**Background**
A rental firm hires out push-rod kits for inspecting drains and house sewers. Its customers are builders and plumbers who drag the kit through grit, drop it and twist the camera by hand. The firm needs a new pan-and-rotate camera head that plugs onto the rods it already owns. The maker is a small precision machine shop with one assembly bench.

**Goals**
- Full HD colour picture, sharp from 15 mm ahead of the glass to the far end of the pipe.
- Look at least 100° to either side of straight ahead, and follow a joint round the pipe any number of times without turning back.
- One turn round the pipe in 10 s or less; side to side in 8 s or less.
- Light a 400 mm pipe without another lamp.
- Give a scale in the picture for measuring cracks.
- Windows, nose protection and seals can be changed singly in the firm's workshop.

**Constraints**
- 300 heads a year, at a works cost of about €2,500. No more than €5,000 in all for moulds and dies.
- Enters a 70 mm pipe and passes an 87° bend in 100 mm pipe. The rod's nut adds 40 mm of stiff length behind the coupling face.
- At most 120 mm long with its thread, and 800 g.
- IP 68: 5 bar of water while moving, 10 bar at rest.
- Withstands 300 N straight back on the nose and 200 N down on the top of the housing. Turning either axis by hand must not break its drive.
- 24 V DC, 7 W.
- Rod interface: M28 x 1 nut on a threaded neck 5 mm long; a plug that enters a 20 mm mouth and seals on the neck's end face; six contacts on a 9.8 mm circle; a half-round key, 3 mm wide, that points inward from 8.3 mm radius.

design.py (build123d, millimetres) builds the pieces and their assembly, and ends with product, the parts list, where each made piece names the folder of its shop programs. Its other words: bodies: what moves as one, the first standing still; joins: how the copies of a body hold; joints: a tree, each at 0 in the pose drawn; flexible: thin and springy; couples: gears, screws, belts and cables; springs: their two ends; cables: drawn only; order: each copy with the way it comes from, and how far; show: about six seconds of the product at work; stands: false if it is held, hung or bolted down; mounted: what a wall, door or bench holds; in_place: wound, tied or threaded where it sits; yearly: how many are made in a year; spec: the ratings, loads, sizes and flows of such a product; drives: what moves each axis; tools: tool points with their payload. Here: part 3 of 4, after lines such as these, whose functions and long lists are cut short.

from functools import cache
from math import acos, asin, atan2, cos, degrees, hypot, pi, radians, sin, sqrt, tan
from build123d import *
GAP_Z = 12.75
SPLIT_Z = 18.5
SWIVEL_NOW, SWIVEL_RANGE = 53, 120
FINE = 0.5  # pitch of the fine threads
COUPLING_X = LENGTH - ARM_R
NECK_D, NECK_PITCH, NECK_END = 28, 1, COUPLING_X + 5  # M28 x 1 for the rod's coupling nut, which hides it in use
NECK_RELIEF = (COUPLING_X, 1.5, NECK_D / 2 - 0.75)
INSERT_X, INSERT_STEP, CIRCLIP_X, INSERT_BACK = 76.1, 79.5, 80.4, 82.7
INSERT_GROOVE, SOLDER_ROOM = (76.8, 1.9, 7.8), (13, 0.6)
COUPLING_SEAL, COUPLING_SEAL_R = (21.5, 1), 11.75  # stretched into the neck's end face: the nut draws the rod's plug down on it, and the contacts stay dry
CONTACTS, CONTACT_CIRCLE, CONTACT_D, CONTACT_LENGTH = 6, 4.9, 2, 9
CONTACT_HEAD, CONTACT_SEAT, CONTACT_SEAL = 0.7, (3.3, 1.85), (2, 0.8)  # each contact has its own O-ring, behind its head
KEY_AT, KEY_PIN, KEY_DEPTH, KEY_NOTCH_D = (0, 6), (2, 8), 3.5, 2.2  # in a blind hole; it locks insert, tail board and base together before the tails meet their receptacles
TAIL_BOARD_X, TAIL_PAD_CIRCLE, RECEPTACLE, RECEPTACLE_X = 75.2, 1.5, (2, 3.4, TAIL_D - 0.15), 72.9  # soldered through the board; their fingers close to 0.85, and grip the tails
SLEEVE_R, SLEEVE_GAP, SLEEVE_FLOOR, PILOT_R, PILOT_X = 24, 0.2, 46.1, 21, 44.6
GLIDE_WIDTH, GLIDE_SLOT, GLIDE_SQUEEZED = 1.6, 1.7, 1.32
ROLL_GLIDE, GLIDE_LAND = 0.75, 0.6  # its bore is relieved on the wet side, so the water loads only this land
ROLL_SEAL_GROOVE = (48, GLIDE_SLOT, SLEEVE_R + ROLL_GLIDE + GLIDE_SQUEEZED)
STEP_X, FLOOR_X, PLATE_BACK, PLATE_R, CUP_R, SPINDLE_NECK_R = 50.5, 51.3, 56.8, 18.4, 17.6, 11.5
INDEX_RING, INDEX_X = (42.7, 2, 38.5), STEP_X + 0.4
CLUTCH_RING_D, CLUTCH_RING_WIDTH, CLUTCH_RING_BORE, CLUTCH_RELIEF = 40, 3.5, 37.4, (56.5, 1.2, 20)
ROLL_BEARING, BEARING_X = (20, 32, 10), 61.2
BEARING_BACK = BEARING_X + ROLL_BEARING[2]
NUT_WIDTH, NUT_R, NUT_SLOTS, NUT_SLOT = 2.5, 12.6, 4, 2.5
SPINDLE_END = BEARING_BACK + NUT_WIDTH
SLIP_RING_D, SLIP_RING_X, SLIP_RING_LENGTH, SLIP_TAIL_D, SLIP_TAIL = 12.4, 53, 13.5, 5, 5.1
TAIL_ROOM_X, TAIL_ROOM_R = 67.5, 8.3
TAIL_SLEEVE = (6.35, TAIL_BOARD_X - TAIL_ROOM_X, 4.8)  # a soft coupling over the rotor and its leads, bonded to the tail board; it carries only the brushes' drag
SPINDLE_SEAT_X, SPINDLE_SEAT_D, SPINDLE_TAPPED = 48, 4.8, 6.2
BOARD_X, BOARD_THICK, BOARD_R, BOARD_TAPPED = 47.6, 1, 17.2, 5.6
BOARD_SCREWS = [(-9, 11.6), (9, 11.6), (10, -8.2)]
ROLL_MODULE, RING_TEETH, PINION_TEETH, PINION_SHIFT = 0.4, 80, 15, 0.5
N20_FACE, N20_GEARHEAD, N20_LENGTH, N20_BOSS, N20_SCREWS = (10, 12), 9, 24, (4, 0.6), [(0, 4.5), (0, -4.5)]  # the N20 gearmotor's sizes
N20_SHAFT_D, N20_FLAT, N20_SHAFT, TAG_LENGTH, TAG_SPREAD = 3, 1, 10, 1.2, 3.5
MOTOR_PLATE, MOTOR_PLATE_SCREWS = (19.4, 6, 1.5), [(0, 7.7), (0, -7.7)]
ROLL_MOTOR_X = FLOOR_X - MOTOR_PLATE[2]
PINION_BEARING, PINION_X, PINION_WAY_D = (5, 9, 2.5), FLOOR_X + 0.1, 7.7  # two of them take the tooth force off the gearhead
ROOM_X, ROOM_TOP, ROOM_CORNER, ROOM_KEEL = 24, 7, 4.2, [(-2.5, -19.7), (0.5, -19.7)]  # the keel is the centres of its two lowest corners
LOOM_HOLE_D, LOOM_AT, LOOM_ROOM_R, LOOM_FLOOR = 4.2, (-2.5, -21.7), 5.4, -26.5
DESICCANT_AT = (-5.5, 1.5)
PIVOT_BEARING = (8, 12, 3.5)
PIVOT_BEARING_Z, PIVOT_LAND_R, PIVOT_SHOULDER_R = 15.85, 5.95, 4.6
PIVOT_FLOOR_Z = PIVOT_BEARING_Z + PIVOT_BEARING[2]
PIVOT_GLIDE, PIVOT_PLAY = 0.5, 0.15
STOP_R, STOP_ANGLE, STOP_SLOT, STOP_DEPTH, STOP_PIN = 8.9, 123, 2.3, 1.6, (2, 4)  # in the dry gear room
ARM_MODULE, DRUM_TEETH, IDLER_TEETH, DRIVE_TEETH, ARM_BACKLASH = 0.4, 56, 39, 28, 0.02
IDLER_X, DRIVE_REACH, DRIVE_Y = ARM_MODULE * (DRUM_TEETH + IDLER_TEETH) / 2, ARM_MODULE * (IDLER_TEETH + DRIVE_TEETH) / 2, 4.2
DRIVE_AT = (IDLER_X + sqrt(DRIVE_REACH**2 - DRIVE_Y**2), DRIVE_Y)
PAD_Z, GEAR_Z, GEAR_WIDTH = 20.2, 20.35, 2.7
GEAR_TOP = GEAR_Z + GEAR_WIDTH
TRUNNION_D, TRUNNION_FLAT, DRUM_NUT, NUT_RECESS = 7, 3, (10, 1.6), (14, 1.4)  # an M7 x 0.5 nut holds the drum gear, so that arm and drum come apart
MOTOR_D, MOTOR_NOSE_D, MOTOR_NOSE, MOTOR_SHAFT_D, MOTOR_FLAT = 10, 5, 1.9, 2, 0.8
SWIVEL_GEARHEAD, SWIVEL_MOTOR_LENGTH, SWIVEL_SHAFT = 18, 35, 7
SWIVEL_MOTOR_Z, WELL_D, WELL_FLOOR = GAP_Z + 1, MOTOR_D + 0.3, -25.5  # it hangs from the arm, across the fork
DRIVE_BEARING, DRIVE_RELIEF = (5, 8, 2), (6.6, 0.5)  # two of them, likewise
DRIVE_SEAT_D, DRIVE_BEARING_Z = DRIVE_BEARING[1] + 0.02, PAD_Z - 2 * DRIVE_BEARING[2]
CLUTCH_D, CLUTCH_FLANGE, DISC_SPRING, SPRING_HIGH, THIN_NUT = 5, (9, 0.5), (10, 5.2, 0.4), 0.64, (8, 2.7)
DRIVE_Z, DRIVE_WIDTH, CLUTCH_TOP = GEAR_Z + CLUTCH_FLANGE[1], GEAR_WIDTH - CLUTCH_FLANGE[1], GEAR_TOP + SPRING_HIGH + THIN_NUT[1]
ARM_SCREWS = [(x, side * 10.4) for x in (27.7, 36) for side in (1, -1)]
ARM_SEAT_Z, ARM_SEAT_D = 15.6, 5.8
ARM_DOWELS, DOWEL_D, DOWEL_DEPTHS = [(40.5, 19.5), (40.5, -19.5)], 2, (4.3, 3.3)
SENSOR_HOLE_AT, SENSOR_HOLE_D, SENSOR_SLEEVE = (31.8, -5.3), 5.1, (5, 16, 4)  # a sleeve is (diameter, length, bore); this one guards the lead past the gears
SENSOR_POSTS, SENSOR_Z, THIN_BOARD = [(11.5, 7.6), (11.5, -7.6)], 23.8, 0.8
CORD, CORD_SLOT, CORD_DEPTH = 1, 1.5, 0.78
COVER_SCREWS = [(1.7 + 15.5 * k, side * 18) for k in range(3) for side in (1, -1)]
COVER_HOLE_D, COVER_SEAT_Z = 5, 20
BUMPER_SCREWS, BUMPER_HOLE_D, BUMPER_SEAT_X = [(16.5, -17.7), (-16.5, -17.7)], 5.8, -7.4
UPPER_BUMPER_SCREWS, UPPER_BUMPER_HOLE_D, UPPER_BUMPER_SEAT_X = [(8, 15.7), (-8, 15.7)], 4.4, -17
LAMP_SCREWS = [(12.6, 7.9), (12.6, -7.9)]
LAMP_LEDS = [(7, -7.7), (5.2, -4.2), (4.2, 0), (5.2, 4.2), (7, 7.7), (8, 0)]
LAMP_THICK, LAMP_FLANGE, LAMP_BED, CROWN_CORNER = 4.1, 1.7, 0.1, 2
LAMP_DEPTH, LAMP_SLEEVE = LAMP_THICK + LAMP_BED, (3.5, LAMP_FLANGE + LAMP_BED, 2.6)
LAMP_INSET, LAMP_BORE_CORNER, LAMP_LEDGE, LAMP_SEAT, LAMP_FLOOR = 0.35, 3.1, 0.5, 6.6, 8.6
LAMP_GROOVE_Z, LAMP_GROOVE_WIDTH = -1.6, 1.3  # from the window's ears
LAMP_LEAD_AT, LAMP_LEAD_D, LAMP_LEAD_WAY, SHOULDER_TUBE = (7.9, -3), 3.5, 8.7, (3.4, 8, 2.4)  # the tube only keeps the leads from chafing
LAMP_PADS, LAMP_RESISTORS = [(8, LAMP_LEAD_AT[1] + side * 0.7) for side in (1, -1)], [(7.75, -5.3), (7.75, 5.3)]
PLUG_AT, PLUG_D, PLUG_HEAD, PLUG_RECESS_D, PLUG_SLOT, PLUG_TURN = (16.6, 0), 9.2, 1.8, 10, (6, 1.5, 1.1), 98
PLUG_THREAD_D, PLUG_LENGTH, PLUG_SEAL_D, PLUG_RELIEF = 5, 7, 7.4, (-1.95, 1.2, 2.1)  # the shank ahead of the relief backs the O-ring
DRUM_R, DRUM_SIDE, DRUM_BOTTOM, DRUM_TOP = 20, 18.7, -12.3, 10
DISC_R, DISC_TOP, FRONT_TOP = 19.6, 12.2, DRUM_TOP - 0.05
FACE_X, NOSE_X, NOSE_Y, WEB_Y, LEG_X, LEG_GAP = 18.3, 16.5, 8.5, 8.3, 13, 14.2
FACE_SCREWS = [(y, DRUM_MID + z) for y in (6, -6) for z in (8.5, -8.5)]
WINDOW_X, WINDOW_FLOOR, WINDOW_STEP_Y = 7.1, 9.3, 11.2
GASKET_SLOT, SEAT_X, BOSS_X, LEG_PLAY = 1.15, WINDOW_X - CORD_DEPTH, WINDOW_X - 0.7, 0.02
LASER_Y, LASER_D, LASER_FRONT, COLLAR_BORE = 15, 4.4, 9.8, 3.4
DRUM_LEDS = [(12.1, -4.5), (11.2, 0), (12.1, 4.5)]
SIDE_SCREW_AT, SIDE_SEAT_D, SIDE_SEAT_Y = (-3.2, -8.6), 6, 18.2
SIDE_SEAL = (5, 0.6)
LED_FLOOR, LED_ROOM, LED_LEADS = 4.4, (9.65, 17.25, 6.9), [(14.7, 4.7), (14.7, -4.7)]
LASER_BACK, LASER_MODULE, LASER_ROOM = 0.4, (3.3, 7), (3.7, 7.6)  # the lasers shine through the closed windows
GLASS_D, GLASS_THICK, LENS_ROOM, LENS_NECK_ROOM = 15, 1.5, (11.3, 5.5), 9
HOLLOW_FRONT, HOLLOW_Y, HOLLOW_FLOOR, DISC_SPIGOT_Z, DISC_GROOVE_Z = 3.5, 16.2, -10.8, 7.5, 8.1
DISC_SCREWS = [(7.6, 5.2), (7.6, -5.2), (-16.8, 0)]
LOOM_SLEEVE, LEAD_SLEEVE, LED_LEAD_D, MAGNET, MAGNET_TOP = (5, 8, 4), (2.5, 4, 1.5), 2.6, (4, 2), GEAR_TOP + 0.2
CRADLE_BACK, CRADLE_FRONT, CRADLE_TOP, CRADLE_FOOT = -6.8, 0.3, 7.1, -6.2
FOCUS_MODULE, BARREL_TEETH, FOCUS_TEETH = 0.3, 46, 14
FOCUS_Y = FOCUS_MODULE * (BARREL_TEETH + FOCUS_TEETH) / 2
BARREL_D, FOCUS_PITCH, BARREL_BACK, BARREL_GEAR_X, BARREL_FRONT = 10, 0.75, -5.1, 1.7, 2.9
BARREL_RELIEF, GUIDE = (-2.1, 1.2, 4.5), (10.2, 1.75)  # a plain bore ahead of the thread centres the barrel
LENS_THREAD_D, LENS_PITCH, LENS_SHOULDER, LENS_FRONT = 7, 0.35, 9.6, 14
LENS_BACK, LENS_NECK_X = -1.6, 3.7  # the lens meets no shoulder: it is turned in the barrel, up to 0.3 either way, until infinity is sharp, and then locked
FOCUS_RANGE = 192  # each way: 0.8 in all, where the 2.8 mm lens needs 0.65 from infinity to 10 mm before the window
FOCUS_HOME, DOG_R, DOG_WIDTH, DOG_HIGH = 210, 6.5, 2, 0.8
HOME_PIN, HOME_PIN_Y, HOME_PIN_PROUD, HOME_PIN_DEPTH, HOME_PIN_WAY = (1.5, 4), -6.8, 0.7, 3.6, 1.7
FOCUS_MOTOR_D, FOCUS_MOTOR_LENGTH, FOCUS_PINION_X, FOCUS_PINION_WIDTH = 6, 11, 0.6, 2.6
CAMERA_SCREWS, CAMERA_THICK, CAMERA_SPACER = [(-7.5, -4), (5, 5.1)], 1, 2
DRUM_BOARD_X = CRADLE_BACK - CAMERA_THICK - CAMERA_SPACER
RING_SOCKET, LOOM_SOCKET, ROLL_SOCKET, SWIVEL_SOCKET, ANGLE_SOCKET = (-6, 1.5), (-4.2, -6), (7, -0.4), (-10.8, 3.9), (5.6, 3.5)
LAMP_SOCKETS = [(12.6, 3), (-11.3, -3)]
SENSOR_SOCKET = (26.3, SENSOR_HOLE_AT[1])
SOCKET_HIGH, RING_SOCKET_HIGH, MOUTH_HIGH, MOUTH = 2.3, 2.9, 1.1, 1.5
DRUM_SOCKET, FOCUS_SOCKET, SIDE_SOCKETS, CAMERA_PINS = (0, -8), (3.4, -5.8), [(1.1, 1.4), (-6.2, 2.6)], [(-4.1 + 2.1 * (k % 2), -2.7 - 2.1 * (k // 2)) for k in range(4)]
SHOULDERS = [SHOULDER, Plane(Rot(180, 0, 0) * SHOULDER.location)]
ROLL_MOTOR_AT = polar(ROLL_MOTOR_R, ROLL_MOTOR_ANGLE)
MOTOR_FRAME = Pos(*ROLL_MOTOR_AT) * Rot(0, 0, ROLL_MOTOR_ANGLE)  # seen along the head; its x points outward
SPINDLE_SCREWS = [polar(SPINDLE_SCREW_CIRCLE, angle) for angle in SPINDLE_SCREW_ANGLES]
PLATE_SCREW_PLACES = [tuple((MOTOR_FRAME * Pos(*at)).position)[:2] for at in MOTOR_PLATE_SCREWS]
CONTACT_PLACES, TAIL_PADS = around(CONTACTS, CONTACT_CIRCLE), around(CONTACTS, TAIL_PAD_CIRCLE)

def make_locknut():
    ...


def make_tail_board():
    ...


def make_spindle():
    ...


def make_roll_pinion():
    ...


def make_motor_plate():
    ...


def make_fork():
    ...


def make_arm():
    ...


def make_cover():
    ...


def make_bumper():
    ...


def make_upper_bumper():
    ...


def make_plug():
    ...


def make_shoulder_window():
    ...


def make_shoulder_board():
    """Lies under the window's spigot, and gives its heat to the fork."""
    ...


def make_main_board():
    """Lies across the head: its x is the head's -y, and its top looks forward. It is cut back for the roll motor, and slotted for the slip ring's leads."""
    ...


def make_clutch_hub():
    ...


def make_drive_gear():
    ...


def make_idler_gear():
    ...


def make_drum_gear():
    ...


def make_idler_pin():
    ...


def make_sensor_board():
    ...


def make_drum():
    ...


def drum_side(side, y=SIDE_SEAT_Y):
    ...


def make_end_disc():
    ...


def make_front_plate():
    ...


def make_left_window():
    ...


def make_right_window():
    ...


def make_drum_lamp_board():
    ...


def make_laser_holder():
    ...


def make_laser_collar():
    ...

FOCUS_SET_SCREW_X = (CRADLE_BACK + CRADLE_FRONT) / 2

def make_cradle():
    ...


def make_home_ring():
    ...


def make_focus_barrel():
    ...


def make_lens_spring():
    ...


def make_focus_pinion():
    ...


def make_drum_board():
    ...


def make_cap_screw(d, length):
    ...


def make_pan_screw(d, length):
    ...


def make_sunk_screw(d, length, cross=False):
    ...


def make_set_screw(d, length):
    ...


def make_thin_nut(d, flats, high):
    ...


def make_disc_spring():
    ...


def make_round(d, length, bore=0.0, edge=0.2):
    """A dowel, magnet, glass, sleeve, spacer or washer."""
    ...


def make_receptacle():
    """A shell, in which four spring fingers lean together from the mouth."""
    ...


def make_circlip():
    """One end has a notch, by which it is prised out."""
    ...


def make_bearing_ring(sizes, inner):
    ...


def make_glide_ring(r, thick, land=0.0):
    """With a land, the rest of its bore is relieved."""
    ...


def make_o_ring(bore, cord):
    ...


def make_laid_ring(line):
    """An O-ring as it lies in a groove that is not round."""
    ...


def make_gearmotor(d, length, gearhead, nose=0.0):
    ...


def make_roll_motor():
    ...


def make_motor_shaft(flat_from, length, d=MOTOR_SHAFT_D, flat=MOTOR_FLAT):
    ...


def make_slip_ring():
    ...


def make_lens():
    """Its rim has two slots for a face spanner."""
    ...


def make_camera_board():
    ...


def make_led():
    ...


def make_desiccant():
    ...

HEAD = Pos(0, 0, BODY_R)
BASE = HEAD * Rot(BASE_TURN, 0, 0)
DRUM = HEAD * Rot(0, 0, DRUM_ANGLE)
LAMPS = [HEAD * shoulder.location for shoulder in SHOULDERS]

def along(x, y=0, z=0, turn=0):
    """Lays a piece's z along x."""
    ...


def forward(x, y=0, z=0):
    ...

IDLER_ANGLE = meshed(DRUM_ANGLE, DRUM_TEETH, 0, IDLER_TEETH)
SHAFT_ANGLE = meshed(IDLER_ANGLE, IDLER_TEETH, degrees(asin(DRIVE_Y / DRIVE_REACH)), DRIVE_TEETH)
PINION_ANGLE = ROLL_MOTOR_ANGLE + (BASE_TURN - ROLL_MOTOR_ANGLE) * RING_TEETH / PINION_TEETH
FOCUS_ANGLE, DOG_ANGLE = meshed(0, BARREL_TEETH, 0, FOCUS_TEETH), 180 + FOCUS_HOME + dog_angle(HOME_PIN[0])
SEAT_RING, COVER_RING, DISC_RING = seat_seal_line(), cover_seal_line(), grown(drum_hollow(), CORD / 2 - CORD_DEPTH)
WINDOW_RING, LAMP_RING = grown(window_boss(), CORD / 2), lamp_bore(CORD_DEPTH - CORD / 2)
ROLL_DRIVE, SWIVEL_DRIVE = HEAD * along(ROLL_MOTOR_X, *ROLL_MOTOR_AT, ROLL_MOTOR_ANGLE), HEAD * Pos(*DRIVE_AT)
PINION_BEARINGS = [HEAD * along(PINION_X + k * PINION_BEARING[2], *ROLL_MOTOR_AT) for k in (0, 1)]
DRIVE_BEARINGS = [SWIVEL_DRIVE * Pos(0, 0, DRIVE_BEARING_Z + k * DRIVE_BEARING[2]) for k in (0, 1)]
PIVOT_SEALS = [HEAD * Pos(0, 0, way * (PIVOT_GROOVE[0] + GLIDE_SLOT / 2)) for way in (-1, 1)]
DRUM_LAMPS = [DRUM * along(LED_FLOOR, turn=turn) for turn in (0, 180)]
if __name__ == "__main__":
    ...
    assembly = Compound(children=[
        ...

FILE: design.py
        BASE * along(INSERT_X + KEY_DEPTH - KEY_PIN[1], *KEY_AT) * make_round(*KEY_PIN),  # Key pin-1
        BASE * along(INSERT_GROOVE[0] + INSERT_GROOVE[1] / 2) * make_o_ring(15.5, 1.5),  # Insert seal-1
        BASE * along(CIRCLIP_X + 0.03) * make_circlip(),  # Circlip-1
        BASE * along(NECK_END - CORD_DEPTH + CORD / 2) * make_o_ring(*COUPLING_SEAL),  # Coupling seal-1
        BASE * along(SLIP_RING_X + 1.5) * make_round(SLIP_TAIL_D, SLIP_RING_LENGTH + SLIP_TAIL - 1.5),  # Slip ring rotor-1
        BASE * along(TAIL_ROOM_X) * make_round(*TAIL_SLEEVE, 0.05),  # Tail sleeve-1
        BASE * along(TAIL_BOARD_X) * make_tail_board(),  # Tail board-1
        *[BASE * along(RECEPTACLE_X, *at) * make_receptacle() for at in CONTACT_PLACES],  # Receptacle

        HEAD * make_fork(),  # Fork-1
        HEAD * along(ROLL_SEAL_GROOVE[0] + GLIDE_SLOT / 2) * make_o_ring(49.5, 1.5),  # Roll seal-1
        HEAD * along(ROLL_SEAL_GROOVE[0] + 0.05) * make_glide_ring(SLEEVE_R, ROLL_GLIDE, GLIDE_LAND),  # Glide ring-1
        HEAD * make_spindle(),  # Spindle-1
        *[HEAD * along(SPINDLE_SEAT_X, *at) * make_cap_screw(2.5, 8) for at in SPINDLE_SCREWS],  # Spindle screw
        HEAD * along(BEARING_X) * make_bearing_ring(ROLL_BEARING, True),  # Roll bearing inner-1
        HEAD * along(BEARING_BACK) * make_locknut(),  # Locknut-1
        HEAD * along(SLIP_RING_X) * make_slip_ring(),  # Slip ring-1
        ROLL_DRIVE * make_roll_motor(),  # Roll motor-1
        ROLL_DRIVE * make_motor_plate(),  # Motor plate-1

        *[ROLL_DRIVE * Pos(*at, MOTOR_PLATE[2]) * make_sunk_screw(1.6, 3, True) for at in N20_SCREWS],  # Motor screw
        *[HEAD * along(PLATE_BACK, *at) * make_sunk_screw(2, 8) for at in PLATE_SCREW_PLACES],  # Motor plate screw
        HEAD * along(ROLL_MOTOR_X, *ROLL_MOTOR_AT, PINION_ANGLE) * make_motor_shaft(1, N20_SHAFT, N20_SHAFT_D, N20_FLAT),  # Roll motor shaft-1
        HEAD * along(0, *ROLL_MOTOR_AT, PINION_ANGLE) * make_roll_pinion(),  # Roll pinion-1
        *[place * make_bearing_ring(PINION_BEARING, False) for place in PINION_BEARINGS],  # Pinion bearing outer
        *[place * make_bearing_ring(PINION_BEARING, True) for place in PINION_BEARINGS],  # Pinion bearing inner
        HEAD * forward(BOARD_X + BOARD_THICK) * make_main_board(),  # Main board-1
        *[HEAD * forward(BOARD_X, *at) * make_pan_screw(2, 5) for at in BOARD_SCREWS],  # Board screw
        HEAD * along(ROOM_X, *DESICCANT_AT) * make_desiccant(),  # Desiccant-1

        SWIVEL_DRIVE * Pos(0, 0, SWIVEL_MOTOR_Z) * make_gearmotor(MOTOR_D, SWIVEL_MOTOR_LENGTH, SWIVEL_GEARHEAD, MOTOR_NOSE),  # Swivel motor-1
        SWIVEL_DRIVE * Pos(0, 0, SWIVEL_MOTOR_Z) * Rot(0, 0, SHAFT_ANGLE) * make_motor_shaft(MOTOR_NOSE, SWIVEL_SHAFT),  # Swivel motor shaft-1
        *[place * make_bearing_ring(DRIVE_BEARING, False) for place in DRIVE_BEARINGS],  # Drive bearing outer
        *[place * make_bearing_ring(DRIVE_BEARING, True) for place in DRIVE_BEARINGS],  # Drive bearing inner
        SWIVEL_DRIVE * Rot(0, 0, SHAFT_ANGLE) * make_clutch_hub(),  # Clutch hub-1
        SWIVEL_DRIVE * Pos(0, 0, DRIVE_Z) * Rot(0, 0, SHAFT_ANGLE) * make_drive_gear(),  # Drive gear-1
        SWIVEL_DRIVE * Pos(0, 0, GEAR_TOP) * make_disc_spring(),  # Clutch spring-1
        SWIVEL_DRIVE * Pos(0, 0, GEAR_TOP + SPRING_HIGH) * make_thin_nut(CLUTCH_D, *THIN_NUT),  # Clutch nut-1
        HEAD * Pos(IDLER_X, 0, GEAR_Z) * Rot(0, 0, IDLER_ANGLE) * make_idler_gear(),  # Idler gear-1
        HEAD * Pos(IDLER_X, 0, 0) * make_idler_pin(),  # Idler pin-1

        HEAD * make_arm(),  # Arm-1
        *[HEAD * Pos(*at, ARM_SEAT_Z) * make_cap_screw(3, 8) for at in ARM_SCREWS],  # Arm screw
        *[HEAD * Pos(*at, GAP_Z - 3.5) * make_round(2, 6) for at in ARM_DOWELS],  # Arm dowel
        HEAD * Pos(0, 0, GAP_Z - CORD_DEPTH / 2) * make_laid_ring(SEAT_RING),  # Arm seal-1
        *[HEAD * Pos(0, 0, z) * make_bearing_ring(PIVOT_BEARING, False) for z in (-PIVOT_FLOOR_Z, PIVOT_BEARING_Z)],  # Pivot bearing outer
        *[place * make_o_ring(13, 1.5) for place in PIVOT_SEALS],  # Pivot seal
        *[place * Pos(0, 0, -GLIDE_WIDTH / 2) * make_glide_ring(PIVOT_LAND_R, PIVOT_GLIDE) for place in PIVOT_SEALS],  # Pivot glide ring
        HEAD * Pos(*SENSOR_HOLE_AT, MAGNET_TOP - SENSOR_SLEEVE[1]) * make_round(*SENSOR_SLEEVE, 0.1),  # Sensor lead sleeve-1
        HEAD * Pos(0, 0, SENSOR_Z) * make_sensor_board(),  # Sensor board-1
        *[HEAD * Pos(*at, PAD_Z) * make_round(3, SENSOR_Z - PAD_Z, 1.7, 0.05) for at in SENSOR_POSTS],  # Sensor spacer
        *[HEAD * Pos(*at, SENSOR_Z + THIN_BOARD) * make_pan_screw(1.6, 8) for at in SENSOR_POSTS],  # Sensor screw
        HEAD * Pos(0, 0, SPLIT_Z - CORD_DEPTH / 2) * make_laid_ring(COVER_RING),  # Cover seal-1
        HEAD * make_cover(),  # Cover-1
        *[HEAD * Pos(*at, COVER_SEAT_Z) * make_cap_screw(2.5, 5) for at in COVER_SCREWS],  # Cover screw
        HEAD * make_bumper(),  # Bumper-1
        *[HEAD * forward(BUMPER_SEAT_X, *at) * make_cap_screw(3, 8) for at in BUMPER_SCREWS],  # Bumper screw
        HEAD * make_upper_bumper(),  # Upper bumper-1
        *[HEAD * forward(UPPER_BUMPER_SEAT_X, *at) * make_pan_screw(2, 6) for at in UPPER_BUMPER_SCREWS],  # Upper bumper screw

        *[lamp * Pos(*LAMP_LEAD_AT, -LAMP_FLOOR - SHOULDER_TUBE[1] - 0.3) * make_round(*SHOULDER_TUBE, 0.1) for lamp in LAMPS],  # Shoulder lead sleeve
        *[lamp * Pos(0, 0, -LAMP_FLOOR) * make_shoulder_board() for lamp in LAMPS],  # Shoulder board
        *[lamp * Pos(*at, THIN_BOARD - LAMP_FLOOR) * make_led() for lamp in LAMPS for at in LAMP_LEDS],  # Shoulder LED
        *[lamp * Pos(0, 0, LAMP_GROOVE_Z + LAMP_GROOVE_WIDTH / 2 - LAMP_THICK) * make_laid_ring(LAMP_RING) for lamp in LAMPS],  # Shoulder seal
        *[lamp * Pos(*at, -LAMP_DEPTH) * make_round(*LAMP_SLEEVE, 0.05) for lamp in LAMPS for at in LAMP_SCREWS],  # Shoulder sleeve
        *[lamp * Pos(0, 0, -LAMP_THICK) * make_shoulder_window() for lamp in LAMPS],  # Shoulder window
        *[lamp * Pos(*at, LAMP_FLANGE - LAMP_THICK) * make_cap_screw(2.5, 5) for lamp in LAMPS for at in LAMP_SCREWS],  # Shoulder screw
        *[lamp * Pos(*PLUG_AT, -PLUG_HEAD - CORD_DEPTH / 2) * make_o_ring(5, 1) for lamp in LAMPS],  # Plug seal
        *[lamp * Pos(*PLUG_AT, -PLUG_HEAD) * Rot(0, 0, PLUG_TURN) * make_plug() for lamp in LAMPS],  # Plug

        DRUM * make_drum(),  # Drum-1
        DRUM * Pos(0, 0, -PIVOT_FLOOR_Z) * make_round(*LOOM_SLEEVE, 0.1),  # Loom sleeve-1
        DRUM * make_end_disc(),  # End disc-1
        DRUM * Pos(0, 0, DISC_GROOVE_Z + CORD_SLOT / 2) * make_laid_ring(DISC_RING),  # Disc seal-1
        *[DRUM * Pos(*at, DISC_TOP) * make_sunk_screw(2, 5) for at in DISC_SCREWS],  # Disc screw
        *[DRUM * Pos(0, 0, z) * make_bearing_ring(PIVOT_BEARING, True) for z in (-PIVOT_FLOOR_Z, PIVOT_BEARING_Z)],  # Pivot bearing inner
        DRUM * Pos(0, 0, GEAR_Z) * make_drum_gear(),  # Drum gear-1
        DRUM * Pos(STOP_R, 0, PAD_Z - STOP_DEPTH + 0.2) * make_round(*STOP_PIN),  # Stop pin-1
        DRUM * Pos(0, 0, GEAR_TOP - NUT_RECESS[1]) * make_thin_nut(TRUNNION_D, *DRUM_NUT),  # Drum nut-1
        DRUM * Pos(0, 0, MAGNET_TOP - MAGNET[1]) * make_round(*MAGNET),  # Angle magnet-1
        DRUM * make_front_plate(),  # Front plate-1
        *[DRUM * along(FACE_X, *at, turn) * make_sunk_screw(2.5, 6, True) for at, turn in zip(FACE_SCREWS, (30, 35, 40, 20))],  # Face screw
        DRUM * along(NOSE_X - GLASS_THICK) * make_round(GLASS_D, GLASS_THICK, edge=0.1),  # Lens window-1
        DRUM * along(NOSE_X - GLASS_THICK - CORD_DEPTH / 2) * make_o_ring(12, 1),  # Lens seal-1
        DRUM * make_left_window(),  # Left window-1
        DRUM * make_right_window(),  # Right window-1
        *[DRUM * along((SEAT_X + WINDOW_X) / 2, turn=turn) * make_laid_ring(WINDOW_RING) for turn in (0, 180)],  # Window gasket
        *[lamp * make_drum_lamp_board() for lamp in DRUM_LAMPS],  # Drum lamp board
        *[lamp * Pos(*at, THIN_BOARD) * make_led() for lamp in DRUM_LAMPS for at in DRUM_LEDS],  # Drum LED
        *[DRUM * Pos(0, side * LASER_Y, 0) * make_laser_holder() for side in (1, -1)],  # Laser holder
        *[DRUM * Pos(0, side * LASER_Y, 0) * make_laser_collar() for side in (1, -1)],  # Laser collar
        *[DRUM * along(LASER_BACK, side * LASER_Y) * make_round(*LASER_MODULE) for side in (1, -1)],  # Laser
        *[DRUM * along(LED_FLOOR - LEAD_SLEEVE[1], side * y, z) * make_round(*LEAD_SLEEVE, 0.1) for side in (1, -1) for y, z in LED_LEADS],  # Lamp lead sleeve
        DRUM * make_cradle(),  # Cradle-1
        DRUM * along(CRADLE_FRONT + HOME_PIN_PROUD - HOME_PIN[1], HOME_PIN_Y) * make_round(*HOME_PIN, edge=0.1),  # Home pin-1
        *[DRUM * drum_side(side).location * make_pan_screw(3, 8) for side in (1, -1)],  # Side screw
        *[DRUM * drum_side(side, SIDE_SEAT_Y - SIDE_SEAL[1] / 2).location * make_o_ring(3, 0.8) for side in (1, -1)],  # Side screw seal
        DRUM * along(CRADLE_BACK) * make_camera_board(),  # Camera board-1
        *[DRUM * along(DRUM_BOARD_X, *at) * make_round(3, CAMERA_SPACER, 1.7, 0.05) for at in CAMERA_SCREWS],  # Camera spacer
        DRUM * along(DRUM_BOARD_X - THIN_BOARD) * make_drum_board(),  # Drum board-1
        *[DRUM * forward(DRUM_BOARD_X - THIN_BOARD, *at) * make_pan_screw(1.6, 8) for at in CAMERA_SCREWS],  # Camera screw
        DRUM * along(CRADLE_FRONT, FOCUS_Y) * make_gearmotor(FOCUS_MOTOR_D, FOCUS_MOTOR_LENGTH, 5),  # Focus motor-1
        DRUM * Pos(FOCUS_SET_SCREW_X, FOCUS_Y, FOCUS_MOTOR_D / 2 + 4) * make_set_screw(2, 4),  # Focus set screw-1
        DRUM * along(CRADLE_FRONT, FOCUS_Y, 0, FOCUS_ANGLE) * make_motor_shaft(FOCUS_PINION_X - CRADLE_FRONT, FOCUS_PINION_X + FOCUS_PINION_WIDTH - CRADLE_FRONT),  # Focus motor shaft-1
        DRUM * along(FOCUS_PINION_X, FOCUS_Y, 0, FOCUS_ANGLE) * make_focus_pinion(),  # Focus pinion-1
        DRUM * along(0) * make_focus_barrel(),  # Focus barrel-1
        DRUM * along(BARREL_GEAR_X - DOG_HIGH, turn=DOG_ANGLE) * make_home_ring(),  # Home ring-1
        DRUM * along(0) * make_lens(),  # Lens-1
        DRUM * along(LENS_ROOM[1]) * make_lens_spring(),  # Lens spring-1
    ])


# ---- The product
def copies(name, count):
    return [f"{name}-{k + 1}" for k in range(count)]


def spot(place, *point):
    return list((place * Pos(*point)).position)


def way(place, *direction):
    return list((place * Pos(*direction)).position - place.position)


def made(name, material, finish, **more):
    return {name: {"folder": name.lower().replace(" ", "_"), "material": material, "finish": finish, **more}}


def thread(male, d, pitch, start, end):
    return {"male": male, "d": d, "pitch": pitch, "from": start, "to": end}


def o_ring(bore, cord):
    return {"bought": f"ORING {bore}x{cord}", "material": "rubber NBR", "finish": "black rubber"}


def laid_ring(line):
    return {"bought": f"O-ring NBR {round(2 * (line.face().outer_wire().length / pi - CORD)) / 2 - 0.5:g} x {CORD}", "material": "rubber NBR", "finish": "black rubber"}


def screw(name):
    return {"bought": name, "material": "stainless steel 316", "finish": "stainless steel"}


def put(names, direction, travel=30, **more):
    return {"put": [names] if isinstance(names, str) else names, "from": direction, "travel": travel, **more}


def group(name, first, *steps):
    return {"group": name, "steps": [{"put": [first] if isinstance(first, str) else first}, *steps]}


def bearing(name, kind, sizes, grams):
    bought = "{} {:g} x {:g} x {:g}".format(kind, *sizes)
    return {f"{name} {ring}": {"bought": bought, "finish": "steel", "grams": mass} for ring, mass in zip(("outer", "inner"), grams)}


def rings(name, n):
    return [f"{name} outer-{n}", f"{name} inner-{n}"]


ALLOY, STAINLESS, FREE_CUTTING, BRASS = "aluminium 6061-T6", "stainless steel 316", "stainless steel 303", "brass C360"
BLACK, RED, BRIGHT = "#101113 anodised aluminium", "#b5122e anodised aluminium", "stainless steel"
ROLL_MOTOR = "geared DC motor N20, 12 x 10, 298:1, 12 V 1 W, 42 rpm, 0.1 N m, 0.2 N m for moments"
SWIVEL_MOTOR = "geared DC motor 10 mm, 256:1, 12 V 1 W, 0.1 N m"
FOCUS_MOTOR = "geared stepper motor 6 mm, 26:1, 3.3 V 0.3 W, 0.002 N m"
SLIP_RING = "capsule slip ring 12.4 mm, 6 ways, 2 A, gold contacts"
LED_NAME = "white LED 2.7 x 2.7, 3 V 40 mA"
NOSE_THREAD = [thread(True, MOTOR_NOSE_D, FINE, [0, 0, 0], [0, 0, MOTOR_NOSE])]
UP, DOWN, BACK, FRONT = [0, 0, 1], [0, 0, -1], [1, 0, 0], [-1, 0, 0]
LOOK, BEHIND, LEFT, RIGHT = way(DRUM, 1, 0, 0), way(DRUM, -1, 0, 0), way(DRUM, 0, 1, 0), way(DRUM, 0, -1, 0)


def shoulder_steps(k):
    out, n = way(LAMPS[k], 0, 0, 1), k + 1
    return [put(f"Shoulder lead sleeve-{n}", out), group(f"shoulder lamp {n}", f"Shoulder board-{n}", put(copies("Shoulder LED", 12)[6 * k: 6 * n], out)), put(f"@shoulder lamp {n}", out),
            group(f"shoulder window {n}", f"Shoulder window-{n}", put(f"Shoulder seal-{n}", way(LAMPS[k], 0, 0, -1))), put(f"@shoulder window {n}", out),
            put(copies("Shoulder sleeve", 4)[2 * k: 2 * n], out), put(copies("Shoulder screw", 4)[2 * k: 2 * n], out)]


def run(body, place, d, *corners):
    """The points of a lead that goes straight from corner to corner, and round each by three diameters."""
    corners = [Vector(corner) for corner in corners]
    headings = [(b - a).normalized() for a, b in zip(corners, corners[1:])]
    points = [(corners[0], headings[0])]
    for corner, before, after in zip(corners[1:], headings, headings[1:]):
        back = 3.05 * d * tan(radians(before.get_angle(after)) / 2)
        points += [(corner - before * back, before), (corner + after * back, after)]
    return [[body, spot(place, *point), way(place, *heading)] for point, heading in [*points, (corners[-1], headings[-1])]]


def lead(body, place, d, colour, *corners):
    return {"d": d, "finish": f"{colour} plastic", "through": run(body, place, d, *corners)}


def main_socket(at, high=SOCKET_HIGH, dy=0, dz=0):
    return Vector(BOARD_X - high, dy - at[0], at[1] + dz)


def tail_lead(pad, colour):
    """From the slip ring's rotor, inside the sleeve, to a hole in the tail board."""
    return lead("base", BASE, 0.5, colour, (SLIP_RING_X + SLIP_RING_LENGTH + SLIP_TAIL, *pad), (TAIL_BOARD_X, *pad))


def ring_pair(k, colour):
    end = main_socket(RING_SOCKET, RING_SOCKET_HIGH, dz=2 * k)
    return lead("fork", HEAD, 0.85, colour, (SLIP_RING_X, 0, 0.9 * k), (end.X - 2.8, 0, 0.9 * k), end - Vector(2.8, 0, 0), end)


def roll_lead(side, colour):
    """From a tag, up the end cap and back along the can."""
    tag, end = (MOTOR_FRAME * Pos(0, side * TAG_SPREAD)).position, main_socket(ROLL_SOCKET, dy=0.4 * side)
    x = ROLL_MOTOR_X - N20_LENGTH - 0.8
    return lead("fork", HEAD, 0.5, colour, (x, tag.X, tag.Y), (x, end.Y, -2.8), (37, end.Y, -2.8), end - Vector(4, 0, 0), end)


def swivel_lead(side, colour):
    z, end = SWIVEL_MOTOR_Z - SWIVEL_MOTOR_LENGTH - 0.8, main_socket(SWIVEL_SOCKET, dz=0.8 * side)
    return lead("fork", HEAD, 0.5, colour, (DRIVE_AT[0], DRIVE_Y + side * TAG_SPREAD, z), (38, 1.8 + 0.4 * side, z), end - Vector(3, 0, 0), end)


def shoulder_lead(k, side, colour):
    """From a pad behind the lamp, through its sleeve in the shoulder."""
    pad, end = LAMP_PADS[side < 0], main_socket(LAMP_SOCKETS[k], dz=-0.4 * side * (-1) ** k)
    return lead("fork", HEAD, 0.5, colour, *[SHOULDERS[k].from_local_coords((*pad, -depth)) for depth in (LAMP_FLOOR, 17.8)], end)


def drum_leads(side):
    """Lamp and laser of one side of the drum; both sockets are wired alike and open upward, and the left side's leads pass behind a screw's head."""
    (y, z), x = SIDE_SOCKETS[side < 0], DRUM_BOARD_X - THIN_BOARD - MOUTH_HIGH
    ends = [(0.5, "red", (LED_FLOOR, *LED_LEADS[0]), 1.2, 5.7), (0.5, "black", (LED_FLOOR, *LED_LEADS[1]), 0.4, 6.3), (0.7, "yellow", (LASER_BACK, LASER_Y, 0), -0.8, 7)]
    return [lead("drum", DRUM, d, colour, (x, y + pin, z + MOUTH), (x, y + pin, top), *[(x - 1.1, CAMERA_SCREWS[1][0], top)] * (side > 0), (x, side * 10.2, top),
                 (-7.3, side * 14.4, (top + side * high) / 2), (-2.2, side * wide, side * high), (end, side * wide, side * high))
            for d, colour, (end, wide, high), pin, top in ends]


# Six loose fine wires: they lie free from the drum's socket to the fork's room, and share the swivel's twist over that length.
LOOM_D = 1.3
LOOM = {"d": LOOM_D, "finish": "grey plastic", "through": [
    *run("drum", DRUM, LOOM_D, (DRUM_BOARD_X + SOCKET_HIGH, *DRUM_SOCKET), (0, *DRUM_SOCKET), (0, 0, DRUM_BOTTOM)),
    *run("fork", HEAD, LOOM_D, (0, 0, LOOM_AT[1] + 4.2), (0, 0, LOOM_AT[1]), (6, -2, LOOM_AT[1]), (38.5, *LOOM_AT), main_socket(LOOM_SOCKET, 8), main_socket(LOOM_SOCKET))]}
SENSOR_LEAD_Z = SENSOR_Z + THIN_BOARD + MOUTH_HIGH

product = {
    "name": "RSK 60 pan-and-rotate sewer camera head",
    "yearly": 300,
    "pieces": {
        **made("Base", STAINLESS, BRIGHT, threads=[thread(True, NECK_D, NECK_PITCH, [COUPLING_X + NECK_RELIEF[1], 0, 0], [NECK_END, 0, 0])]),
        **made("Bearing housing", STAINLESS, BRIGHT, threads=[thread(False, CLUTCH_RING_D, FINE, [INDEX_X + INDEX_RING[1], 0, 0], [CLUTCH_RELIEF[0], 0, 0])]),
        **made("Ring gear", BRASS, "brass"),
        **made("Clutch ring", FREE_CUTTING, BRIGHT, threads=[thread(True, CLUTCH_RING_D, FINE, [0, 0, 0], [0, 0, CLUTCH_RING_WIDTH])]),
        **made("Motor plate", "stainless steel 304", BRIGHT),
        **made("Locknut", BRASS, "brass", threads=[thread(False, ROLL_BEARING[0], FINE, [0, 0, 0], [0, 0, NUT_WIDTH])]),
        **made("Contact insert", "acetal (POM)", "black plastic"),
        **made("Contact", "phosphor bronze", "gold"),
        **made("Tail board", "FR4", "green plastic"),
        **made("Spindle", "aluminium 7075-T6", "aluminium", threads=[thread(True, ROLL_BEARING[0], FINE, [BEARING_BACK, 0, 0], [SPINDLE_END, 0, 0])]),
        **made("Roll pinion", FREE_CUTTING, BRIGHT),
        **made("Fork", ALLOY, BLACK, threads=[thread(False, PLUG_THREAD_D, FINE, spot(s.location, *PLUG_AT, -PLUG_HEAD - CORD_DEPTH), spot(s.location, *PLUG_AT, -PLUG_HEAD - PLUG_LENGTH)) for s in SHOULDERS]),
        **made("Arm", ALLOY, BLACK),
        **made("Cover", ALLOY, BLACK),
        **made("Bumper", ALLOY, RED),
        **made("Upper bumper", ALLOY, RED),
        **made("Plug", STAINLESS, BRIGHT, threads=[thread(True, PLUG_THREAD_D, FINE, [0, 0, PLUG_RELIEF[0]], [0, 0, -PLUG_LENGTH])]),
        **made("Shoulder window", "acrylic", "clear"),
        **made("Shoulder board", "FR4", "#2f3a33 plastic"),
        **made("Main board", "FR4", "green plastic"),
        **made("Sensor board", "FR4", "green plastic"),
        **made("Clutch hub", "phosphor bronze", "bronze", threads=[thread(True, CLUTCH_D, FINE, [0, 0, GEAR_TOP], [0, 0, CLUTCH_TOP])]),
        **made("Drive gear", FREE_CUTTING, BRIGHT),
        **made("Idler gear", "phosphor bronze", "bronze"),
        **made("Drum gear", FREE_CUTTING, BRIGHT),
        **made("Idler pin", FREE_CUTTING, BRIGHT),
        **made("Drum", STAINLESS, BRIGHT),
        **made("End disc", STAINLESS, BRIGHT, threads=[thread(True, TRUNNION_D, FINE, [0, 0, GEAR_TOP - NUT_RECESS[1]], [0, 0, MAGNET_TOP])]),
        **made("Front plate", STAINLESS, BRIGHT),
        **made("Left window", "acrylic", "clear"),
        **made("Right window", "acrylic", "clear"),
        **made("Drum lamp board", "FR4", "#2f3a33 plastic"),
        **made("Drum board", "FR4", "green plastic"),
        **made("Laser holder", STAINLESS, BRIGHT),
        **made("Laser collar", STAINLESS, BRIGHT),
        **made("Cradle", ALLOY, "aluminium", threads=[thread(False, BARREL_D, FOCUS_PITCH, [CRADLE_BACK, 0, 0], [CRADLE_FRONT - GUIDE[1], 0, 0])]),
        **made("Focus barrel", BRASS, "brass", threads=[thread(True, BARREL_D, FOCUS_PITCH, [0, 0, BARREL_BACK], [0, 0, BARREL_RELIEF[0]])]),
        **made("Focus pinion", "acetal (POM)", "white plastic"),
        **made("Lens spring", "stainless steel 304", BRIGHT),
        **made("Home ring", BRASS, "brass"),

        "Roll motor": {"bought": ROLL_MOTOR, "finish": "steel", "grams": 10, "threads": [thread(False, 1.6, 0.35, [*at, 0], [*at, -2.2]) for at in N20_SCREWS]},
        "Roll motor shaft": {"bought": ROLL_MOTOR, "finish": "steel", "grams": 0.6},
        "Swivel motor": {"bought": SWIVEL_MOTOR, "finish": "steel", "grams": 16.5, "threads": NOSE_THREAD},
        "Swivel motor shaft": {"bought": SWIVEL_MOTOR, "finish": "steel", "grams": 0.25},
        "Focus motor": {"bought": FOCUS_MOTOR, "finish": "steel", "grams": 1.5},
        "Focus motor shaft": {"bought": FOCUS_MOTOR, "finish": "steel", "grams": 0.1},
        "Slip ring": {"bought": SLIP_RING, "finish": "black plastic", "grams": 4},
        "Slip ring rotor": {"bought": SLIP_RING, "finish": "black plastic", "grams": 1},
        **bearing("Roll bearing", "double-row angular contact ball bearing 3804", ROLL_BEARING, (14, 9)),
        **bearing("Pivot bearing", "ball bearing MR128", PIVOT_BEARING, (0.6, 0.4)),
        **bearing("Pinion bearing", "ball bearing MR95", PINION_BEARING, (0.35, 0.15)),
        **bearing("Drive bearing", "ball bearing MR85", DRIVE_BEARING, (0.17, 0.1)),
        "Thrust washer": {"bought": "PTFE thrust washer 48.2 x 55 x 0.5", "material": "PTFE", "finish": "black plastic"},
        "Clutch spring": {"bought": "disc spring DIN 2093 B10, 10 x 5.2 x 0.4", "material": "spring steel", "finish": "blackened steel"},
        "Wave spring": {"bought": "wave spring 35.8 x 38.6 x 0.7, 6 waves, 2 high, 217 N at 1.75", "material": "stainless spring steel 301", "finish": BRIGHT, "flexible": True},
        "Receptacle": {"bought": "pin receptacle 2 x 3.4 for 1 mm pins, four spring fingers, gilded, 3 A", "material": "phosphor bronze", "finish": "gold", "flexible": True},
        "Tail sleeve": {"bought": "silicone tube 4.8 x 6.35 x 7.7", "material": "silicone", "finish": "black rubber"},
        "Lamp lead sleeve": {"bought": "silicone tube 1.5 x 2.5 x 4", "material": "silicone", "finish": "black rubber"},
        "Shoulder lead sleeve": {"bought": "silicone tube 2.4 x 3.4 x 8", "material": "silicone", "finish": "black rubber"},
        "Loom sleeve": {"bought": "PTFE tube 4 x 5 x 8", "material": "PTFE", "finish": "white plastic"},
        "Sensor lead sleeve": {"bought": "silicone tube 4 x 5 x 16", "material": "silicone", "finish": "black rubber"},
        "Glide ring": {"bought": "PTFE rotary glide ring 48 x 49.5 x 1.6, pressure-relieved", "material": "PTFE", "finish": "black plastic", "flexible": True},
        "Pivot glide ring": {"bought": "PTFE rotary glide ring 11.9 x 12.9 x 1.6", "material": "PTFE", "finish": "black plastic", "flexible": True},
        "Shoulder sleeve": {"bought": "stainless spacer 2.6 x 3.5 x 1.8", "material": STAINLESS, "finish": BRIGHT},
        "Circlip": {"bought": "single-turn spiral retaining ring for a 20 bore, without lugs, 17.5 x 20.7 x 0.5", "material": "stainless spring steel 301", "finish": BRIGHT, "flexible": True},
        "Camera board": {"bought": "camera board, 1/4 inch CMOS 1920 x 1080, analogue HD, 12 V 1 W", "finish": "green plastic", "grams": 2},
        "Lens": {"bought": "wide-angle lens M7 x 0.35, f 2.8 mm", "finish": "#0c0c10 plastic", "grams": 3, "threads": [thread(True, LENS_THREAD_D, LENS_PITCH, [0, 0, LENS_BACK], [0, 0, LENS_NECK_X])]},
        "Lens window": {"bought": "sapphire window 15 x 1.5", "material": "glass", "finish": "clear", "grams": 1},
        "Laser": {"bought": "laser module 3.3 x 7, 650 nm 1 mW, 3.3 V", "finish": "blackened steel", "grams": 0.4},
        "Shoulder LED": {"bought": LED_NAME, "finish": "#f0e68c plastic", "grams": 0.02},
        "Drum LED": {"bought": LED_NAME, "finish": "#f0e68c plastic", "grams": 0.02},
        "Desiccant": {"bought": "silica gel pad 12 x 6 x 3.5, self-adhesive", "finish": "white plastic", "grams": 0.3},
        "Index magnet": {"bought": "ring magnet 38.5 x 42.7 x 2, NdFeB, magnetised across its diameter", "finish": "steel", "grams": 4},
        "Angle magnet": {"bought": "disc magnet 4 x 2, NdFeB, magnetised across its diameter", "finish": "steel", "grams": 0.19},
        "Sensor spacer": {"bought": "brass spacer 1.7 x 3 x 3.6", "material": BRASS, "finish": "brass"},
        "Camera spacer": {"bought": "brass spacer 1.7 x 3 x 2", "material": BRASS, "finish": "brass"},
        "Roll seal": o_ring(49.5, 1.5), "Base seal": o_ring(39, 1.5), "Insert seal": o_ring(15.5, 1.5), "Coupling seal": o_ring(*COUPLING_SEAL), "Pivot seal": o_ring(13, 1.5),
        "Plug seal": o_ring(5, 1), "Lens seal": o_ring(12, 1), "Side screw seal": o_ring(3, 0.8), "Contact seal": o_ring(*CONTACT_SEAL),
        "Arm seal": laid_ring(SEAT_RING), "Cover seal": laid_ring(COVER_RING), "Disc seal": laid_ring(DISC_RING), "Window gasket": laid_ring(WINDOW_RING), "Shoulder seal": laid_ring(LAMP_RING),
        "Base screw": screw("ISO4762 M2.5x4"), "Spindle screw": screw("ISO4762 M2.5x8"), "Cover screw": screw("ISO4762 M2.5x5"), "Shoulder screw": screw("ISO4762 M2.5x5"),
        "Arm screw": screw("ISO4762 M3x8"), "Bumper screw": screw("ISO4762 M3x8"), "Motor plate screw": screw("ISO10642 M2x8"), "Disc screw": screw("ISO10642 M2x5"),
        "Board screw": screw("ISO7045 M2x5"), "Upper bumper screw": screw("ISO7045 M2x6"), "Sensor screw": screw("ISO7045 M1.6x8"), "Camera screw": screw("ISO7045 M1.6x8"), "Side screw": screw("ISO7045 M3x8"),
        "Clutch nut": screw("ISO4035 M5x0.5"), "Focus set screw": screw("ISO4026 M2x4"),
        "Arm dowel": screw("ISO2338 2x6"), "Stop pin": screw("ISO2338 2x4"), "Key pin": screw("ISO2338 2x8"), "Home pin": screw("ISO2338 1.5x4"),
        "Drum nut": {**screw("panel nut M7x0.5, 10 across flats, 1.6 high"), "threads": [thread(False, TRUNNION_D, FINE, [0, 0, 0], [0, 0, DRUM_NUT[1]])]},
        "Motor screw": {**screw("countersunk cross-head screw DIN 965 M1.6x3"), "threads": [thread(True, 1.6, 0.35, [0, 0, -1], [0, 0, -3])]},
        "Face screw": {**screw("countersunk cross-head screw DIN 965 M2.5x6"), "threads": [thread(True, 2.5, 0.45, [0, 0, -1.2], [0, 0, -6])]},
    },

    "bodies": {
        "base": ["Base-1"],
        "fork": ["Fork-1", "Roll seal-1", "Glide ring-1", "Spindle-1", *copies("Spindle screw", 4), "Roll bearing inner-1", "Locknut-1", "Slip ring-1",
                 "Roll motor-1", "Motor plate-1", *copies("Motor screw", 2), *copies("Motor plate screw", 2), *copies("Pinion bearing outer", 2),
                 "Main board-1", *copies("Board screw", 3), "Desiccant-1", "Swivel motor-1", *copies("Drive bearing outer", 2), "Idler pin-1",
                 "Arm-1", *copies("Arm screw", 4), *copies("Arm dowel", 2), "Arm seal-1", *copies("Pivot bearing outer", 2), *copies("Pivot seal", 2), *copies("Pivot glide ring", 2),
                 "Sensor lead sleeve-1", "Sensor board-1", *copies("Sensor spacer", 2), *copies("Sensor screw", 2), "Cover seal-1", "Cover-1", *copies("Cover screw", 6),
                 "Bumper-1", *copies("Bumper screw", 2), "Upper bumper-1", *copies("Upper bumper screw", 2), *copies("Shoulder seal", 2), *copies("Shoulder board", 2), *copies("Shoulder LED", 12),
                 *copies("Shoulder lead sleeve", 2), *copies("Shoulder window", 2), *copies("Shoulder sleeve", 4), *copies("Shoulder screw", 4), *copies("Plug seal", 2), *copies("Plug", 2)],
        "roll pinion": ["Roll pinion-1", "Roll motor shaft-1", *copies("Pinion bearing inner", 2)],
        "cross shaft": ["Clutch hub-1", "Swivel motor shaft-1", *copies("Drive bearing inner", 2), "Drive gear-1", "Clutch spring-1", "Clutch nut-1"],
        "idler": ["Idler gear-1"],
        "drum": ["Drum-1", "Loom sleeve-1", "End disc-1", "Disc seal-1", *copies("Disc screw", 3), *copies("Pivot bearing inner", 2), "Drum gear-1", "Stop pin-1", "Drum nut-1", "Angle magnet-1",
                 "Front plate-1", *copies("Face screw", 4), "Lens window-1", "Lens seal-1", "Left window-1", "Right window-1", *copies("Window gasket", 2), *copies("Drum lamp board", 2),
                 *copies("Drum LED", 6), *copies("Laser holder", 2), *copies("Laser collar", 2), *copies("Laser", 2), *copies("Lamp lead sleeve", 4),
                 "Cradle-1", "Home pin-1", "Lens spring-1", *copies("Side screw", 2), *copies("Side screw seal", 2), "Camera board-1",
                 *copies("Camera spacer", 2), "Drum board-1", *copies("Camera screw", 2), "Focus motor-1", "Focus set screw-1"],
        "focus pinion": ["Focus pinion-1", "Focus motor shaft-1"],
        "lens": ["Focus barrel-1", "Home ring-1", "Lens-1"],
    },
    # Glue is retaining compound between metals, silicone adhesive at the slip ring and the silicone sleeves, epoxy at the lasers and their collars,
    # heat-conducting tape under the shoulder lamps, and a sticky back on the desiccant.
    # The screws too are locked, with a removable compound (a nylon patch beside acrylic); they have no join of their own
    "joins": [
        ["Index magnet-1", "Bearing housing-1", "glue"], ["Key pin-1", "Contact insert-1", "press"], ["Coupling seal-1", "Base-1", "press"],
        *[join for contact, receptacle in zip(copies("Contact", CONTACTS), copies("Receptacle", CONTACTS))
          for join in ([contact, "Contact insert-1", "press"], [contact, receptacle, "clamp"], [receptacle, "Tail board-1", "solder"])],
        ["Slip ring rotor-1", "Tail sleeve-1", "press"], ["Tail sleeve-1", "Tail board-1", "glue"], ["Slip ring-1", "Spindle-1", "glue"], ["Desiccant-1", "Fork-1", "glue"],
        ["Idler pin-1", "Arm-1", "glue"], *[[dowel, "Fork-1", "press"] for dowel in copies("Arm dowel", 2)],
        ["Angle magnet-1", "End disc-1", "glue"], ["Stop pin-1", "Drum gear-1", "glue"], ["Home pin-1", "Cradle-1", "glue"], ["Home ring-1", "Focus barrel-1", "glue"],
        ["Loom sleeve-1", "Drum-1", "press"], ["Sensor lead sleeve-1", "Arm-1", "glue"], ["Pivot bearing inner-1", "Drum-1", "press"],
        *[[led, f"Shoulder board-{k // 6 + 1}", "solder"] for k, led in enumerate(copies("Shoulder LED", 12))],
        *[[led, f"Drum lamp board-{k // 3 + 1}", "solder"] for k, led in enumerate(copies("Drum LED", 6))],
        *[[f"{a}-{n}", b.format(n), how] for n in (1, 2) for a, b, how in (
            ("Pinion bearing outer", "Spindle-1", "glue"), ("Pinion bearing inner", "Roll pinion-1", "glue"), ("Drive bearing outer", "Arm-1", "glue"),
            ("Shoulder board", "Fork-1", "glue"), ("Shoulder lead sleeve", "Fork-1", "glue"),
            ("Drum lamp board", "Drum-1", "glue"), ("Laser", "Laser holder-{}", "glue"), ("Laser holder", "Drum-1", "glue"))],
        ["Laser collar-1", "Left window-1", "glue"], ["Laser collar-2", "Right window-1", "glue"],
        ["Focus pinion-1", "Focus motor shaft-1", "press"], *[[sleeve, "Drum-1", "glue"] for sleeve in copies("Lamp lead sleeve", 4)],
        # These have the removable compound too, and come off cold when a seal is changed
        ["Locknut-1", "Spindle-1", "glue"], ["Drum nut-1", "End disc-1", "glue"], ["Swivel motor-1", "Arm-1", "glue"], ["Clutch nut-1", "Clutch hub-1", "glue"],
        ["Clutch hub-1", "Swivel motor shaft-1", "glue"], ["Clutch ring-1", "Bearing housing-1", "glue"], ["Lens-1", "Focus barrel-1", "glue"],
    ],
    "joints": [
        {"name": "roll", "type": "hinge", "on": "base", "moves": "fork", "at": spot(HEAD, BEARING_X, 0, 0), "axis": BACK},
        # The swivel's range is the controller's; the stop pin meets the ends of its groove 3 degrees further on
        {"name": "swivel", "type": "hinge", "on": "fork", "moves": "drum", "at": spot(HEAD, 0, 0, 0), "axis": UP, "range": [-SWIVEL_RANGE - SWIVEL_NOW, SWIVEL_RANGE - SWIVEL_NOW]},
        # The focus counts its steps from the home pin, which lies 18 degrees beyond its range
        {"name": "focus", "type": "screw", "on": "drum", "moves": "lens", "at": spot(DRUM, 0, 0, 0), "axis": LOOK, "pitch": FOCUS_PITCH, "range": [-FOCUS_RANGE, FOCUS_RANGE]},
        {"name": "roll pinion", "type": "hinge", "on": "fork", "moves": "roll pinion", "at": spot(HEAD, PINION_X, *ROLL_MOTOR_AT), "axis": BACK},
        {"name": "idler", "type": "hinge", "on": "fork", "moves": "idler", "at": spot(HEAD, IDLER_X, 0, GEAR_Z), "axis": UP},
        {"name": "cross shaft", "type": "hinge", "on": "fork", "moves": "cross shaft", "at": spot(SWIVEL_DRIVE, 0, 0, DRIVE_BEARING_Z), "axis": UP},
        {"name": "focus pinion", "type": "hinge", "on": "drum", "moves": "focus pinion", "at": spot(DRUM, CRADLE_FRONT, FOCUS_Y, 0), "axis": LOOK},
    ],
    "couples": [
        {"follows": "roll pinion", "drive": "roll", "ratio": -RING_TEETH / PINION_TEETH, "between": ["Roll pinion-1", "Ring gear-1"]},
        {"follows": "idler", "drive": "swivel", "ratio": -DRUM_TEETH / IDLER_TEETH, "between": ["Idler gear-1", "Drum gear-1"]},
        {"follows": "cross shaft", "drive": "idler", "ratio": -IDLER_TEETH / DRIVE_TEETH, "between": ["Drive gear-1", "Idler gear-1"]},
        {"follows": "focus pinion", "drive": "focus", "ratio": -BARREL_TEETH / FOCUS_TEETH, "between": ["Focus pinion-1", "Focus barrel-1"]},
    ],
    "springs": [{"copy": "Lens spring-1", "from": ["drum", spot(DRUM, LENS_ROOM[1], 0, 0)], "to": ["lens", spot(DRUM, LENS_SHOULDER, 0, 0)]}],
    # Roll: 42 rpm over 5.33, and 0.1 N m x 5.33 x 0.94. Seal and bearing take 0.17 N m of that in air, and 0.3 under 5 bar of water.
    #   The clutch sets the peak, which puts 0.18 N m on the gearhead for a moment.
    # Swivel: the clutch passes 0.07 N m x 2 x 0.92, where the motor could give 0.18; the controller holds it to a third of the motor's 10,000 rpm. Its seals take 0.05 N m at 5 bar.
    "drives": [
        {"joint": "roll", "by": ["Roll motor-1", "Roll motor shaft-1"], "rated": 0.5, "peak": 0.9, "speed": 47},
        {"joint": "swivel", "by": ["Swivel motor-1", "Swivel motor shaft-1"], "rated": 0.13, "peak": 0.13, "speed": 39},
        {"joint": "focus", "by": ["Focus motor-1", "Focus motor shaft-1"], "rated": 0.005, "peak": 0.006, "speed": 240},
    ],
    "tools": [{"on": "Lens window-1", "at": spot(DRUM, NOSE_X, 0, 0), "payload_kg": 0}],
    # Rails. 24 V, 0.3 A: from the console, by the rod, contacts 1 and 2, the tail board and the slip ring to the main board's J1, fuse (1 A) and polarity diode.
    #   12 V, 1 A: the converter U8 on the main board holds it down to 15 V at the head; D2 clamps it when a motor is turned from outside.
    #   3.3 V, 0.5 A: a converter on the main board, and another on the drum board. The slip ring's other four ways carry video and RS-485.
    # Roll motor (85 mA, 180 at most): main board U4, J2 (4 ways), pair. Its angle: the Hall sensors U7 and U9 read the ring magnet in the base, whatever the clutch does.
    # Swivel motor (85 mA, 150 at most): U4, J3 (5 ways), pair. Its angle: the sensor board, J5 (3 ways), three-core lead. Gearheads and seals hold both axes; there are no brakes.
    # Shoulder lamps (2 x 57 mA): dimmer Q1, J6 and J7 (2 ways, wired alike). Horizon and inside pressure: U5 and U6 on the main board.
    # Drum: J4 (6 ways) and the six-core loom through the lower pivot to the drum board, which feeds the camera (85 mA, four pins), the focus stepper (U2, J2 with 5 ways, flat lead),
    #   and on each side a lamp (28 mA, from Q1 of the main board) and a laser (20 mA, its own Q1), J3 and J4 (4 ways, wired alike).
    # Stop: the console's switch cuts the 24 V; the controller stops both motors on a fault or when commands cease.
    # Every plug passes its lead's way end on. The leads are drawn taut; those to the main board have 50 mm more, looped in the fork's room, where nothing turns
    "cables": [
        *[tail_lead(pad, colour) for pad, colour in zip(TAIL_PADS, ("red", "black", "yellow", "white", "green", "blue"))],
        *[ring_pair(k, colour) for k, colour in ((-1, "red"), (0, "yellow"), (1, "green"))],
        *[motor_lead(side, colour) for motor_lead in (roll_lead, swivel_lead) for side, colour in ((1, "red"), (-1, "black"))],
        lead("fork", HEAD, 0.9, "blue", (SENSOR_SOCKET[0] + MOUTH, SENSOR_SOCKET[1], SENSOR_LEAD_Z), (*SENSOR_HOLE_AT, SENSOR_LEAD_Z), (*SENSOR_HOLE_AT, ANGLE_SOCKET[1]), main_socket(ANGLE_SOCKET)),
        *[shoulder_lead(k, side, colour) for k in (0, 1) for side, colour in ((1, "black"), (-1, "red"))],
        LOOM,
        *[lead("drum", DRUM, 0.5, "gold", (DRUM_BOARD_X, *at), (CRADLE_BACK - CAMERA_THICK, *at)) for at in CAMERA_PINS],
        lead("drum", DRUM, 0.4, "orange", (CRADLE_FRONT - FOCUS_MOTOR_LENGTH, FOCUS_Y, 0), (-12.2, FOCUS_Y, 0),
             *[(DRUM_BOARD_X - THIN_BOARD - MOUTH_HIGH, y, FOCUS_SOCKET[1]) for y in (FOCUS_Y - 1, FOCUS_SOCKET[0] + MOUTH)]),
        *drum_leads(1), *drum_leads(-1),
    ],
    "order": [
        # Timing the focus: the bare barrel is screwed down until its gear stands 0.96 over the cradle, and the tooth at the pin is marked. A jig then bonds the ring on, its dog beside that mark
        group("barrel", "Focus barrel-1", put("Home ring-1", BEHIND)),
        group("camera", "Cradle-1",
              put("Home pin-1", LOOK), put("@barrel", LOOK), put(["Focus motor-1", "Focus motor shaft-1"], BEHIND), put("Focus set screw-1", UP), put("Focus pinion-1", LOOK),
              put("Camera board-1", BEHIND), put(copies("Camera spacer", 2), BEHIND), put("Drum board-1", BEHIND), put(copies("Camera screw", 2), BEHIND)),
        group("disc", "End disc-1", put("Disc seal-1", DOWN), put("Angle magnet-1", UP)),
        *[group(f"drum lamp {n}", f"Drum lamp board-{n}", put(copies("Drum LED", 6)[3 * n - 3: 3 * n], LOOK)) for n in (1, 2)],
        *[group(f"laser {n}", f"Laser holder-{n}", put(f"Laser-{n}", BEHIND)) for n in (1, 2)],
        # The lasers are lit and aimed at a far target while their epoxy sets; the lens is set on the same target with the barrel at the rear end of its range, and locked
        group("drum", "Drum-1",
              put("Loom sleeve-1", DOWN), put("@camera", UP), put("Side screw seal-1", LEFT), put("Side screw-1", LEFT), put("Side screw seal-2", RIGHT), put("Side screw-2", RIGHT),
              put("Lens spring-1", LOOK), put("Lens-1", LOOK), put(copies("Lamp lead sleeve", 4), LOOK), *[put(f"@{unit} {n}", LOOK) for unit in ("drum lamp", "laser") for n in (1, 2)],
              put("@disc", UP), put(copies("Disc screw", 3), UP),
              put(copies("Window gasket", 2), LOOK), put(["Left window-1", "Right window-1"], LOOK), put(copies("Laser collar", 2), LOOK), put("Lens seal-1", LOOK), put("Lens window-1", LOOK),
              put("Front plate-1", LOOK), put(copies("Face screw", 4), LOOK), put(rings("Pivot bearing", 1), DOWN)),
        group("clutch", "Clutch hub-1", put("Drive gear-1", UP), put("Clutch spring-1", UP), put("Clutch nut-1", UP)),
        group("drum gear", "Drum gear-1", put("Stop pin-1", DOWN)),
        # A glide ring is folded to a kidney shape, opened in its groove, and sized with a mandrel
        group("arm", "Arm-1",
              put(rings("Pivot bearing", 2), DOWN), put("Pivot seal-2", DOWN), {"put": ["Pivot glide ring-2"], "in_place": "opened"},
              put(rings("Drive bearing", 1), UP), put(rings("Drive bearing", 2), UP), put(["Swivel motor-1", "Swivel motor shaft-1"], DOWN)),
        group("pinion", "Roll pinion-1", put(rings("Pinion bearing", 2), FRONT), put(rings("Pinion bearing", 1), FRONT)),
        group("roll motor", ["Roll motor-1", "Roll motor shaft-1"], put("Motor plate-1", BACK), put(copies("Motor screw", 2), BACK)),
        group("tail", "Tail board-1", put(copies("Receptacle", CONTACTS), BACK), put("Tail sleeve-1", FRONT)),
        group("roll drive", "Spindle-1",
              put("@pinion", FRONT), put("@roll motor", FRONT), put(copies("Motor plate screw", 2), BACK), put("Slip ring-1", BACK), put("Slip ring rotor-1", BACK), put("@tail", BACK),
              put("Main board-1", FRONT, 40), put(copies("Board screw", 3), FRONT)),
        # The roll clutch is set before the magnet goes in, and a peg spanner still reaches it afterwards
        group("housing", "Bearing housing-1",
              put("Wave spring-1", FRONT), put("Ring gear-1", FRONT), put("Clutch ring-1", FRONT), put("Index magnet-1", FRONT), put("Thrust washer-1", FRONT), put("Base seal-1", BACK)),
        group("connector", "Contact insert-1", put(copies("Contact seal", CONTACTS), BACK), put(copies("Contact", CONTACTS), BACK), put("Key pin-1", FRONT), put("Insert seal-1", FRONT)),
        {"put": ["Fork-1"]},
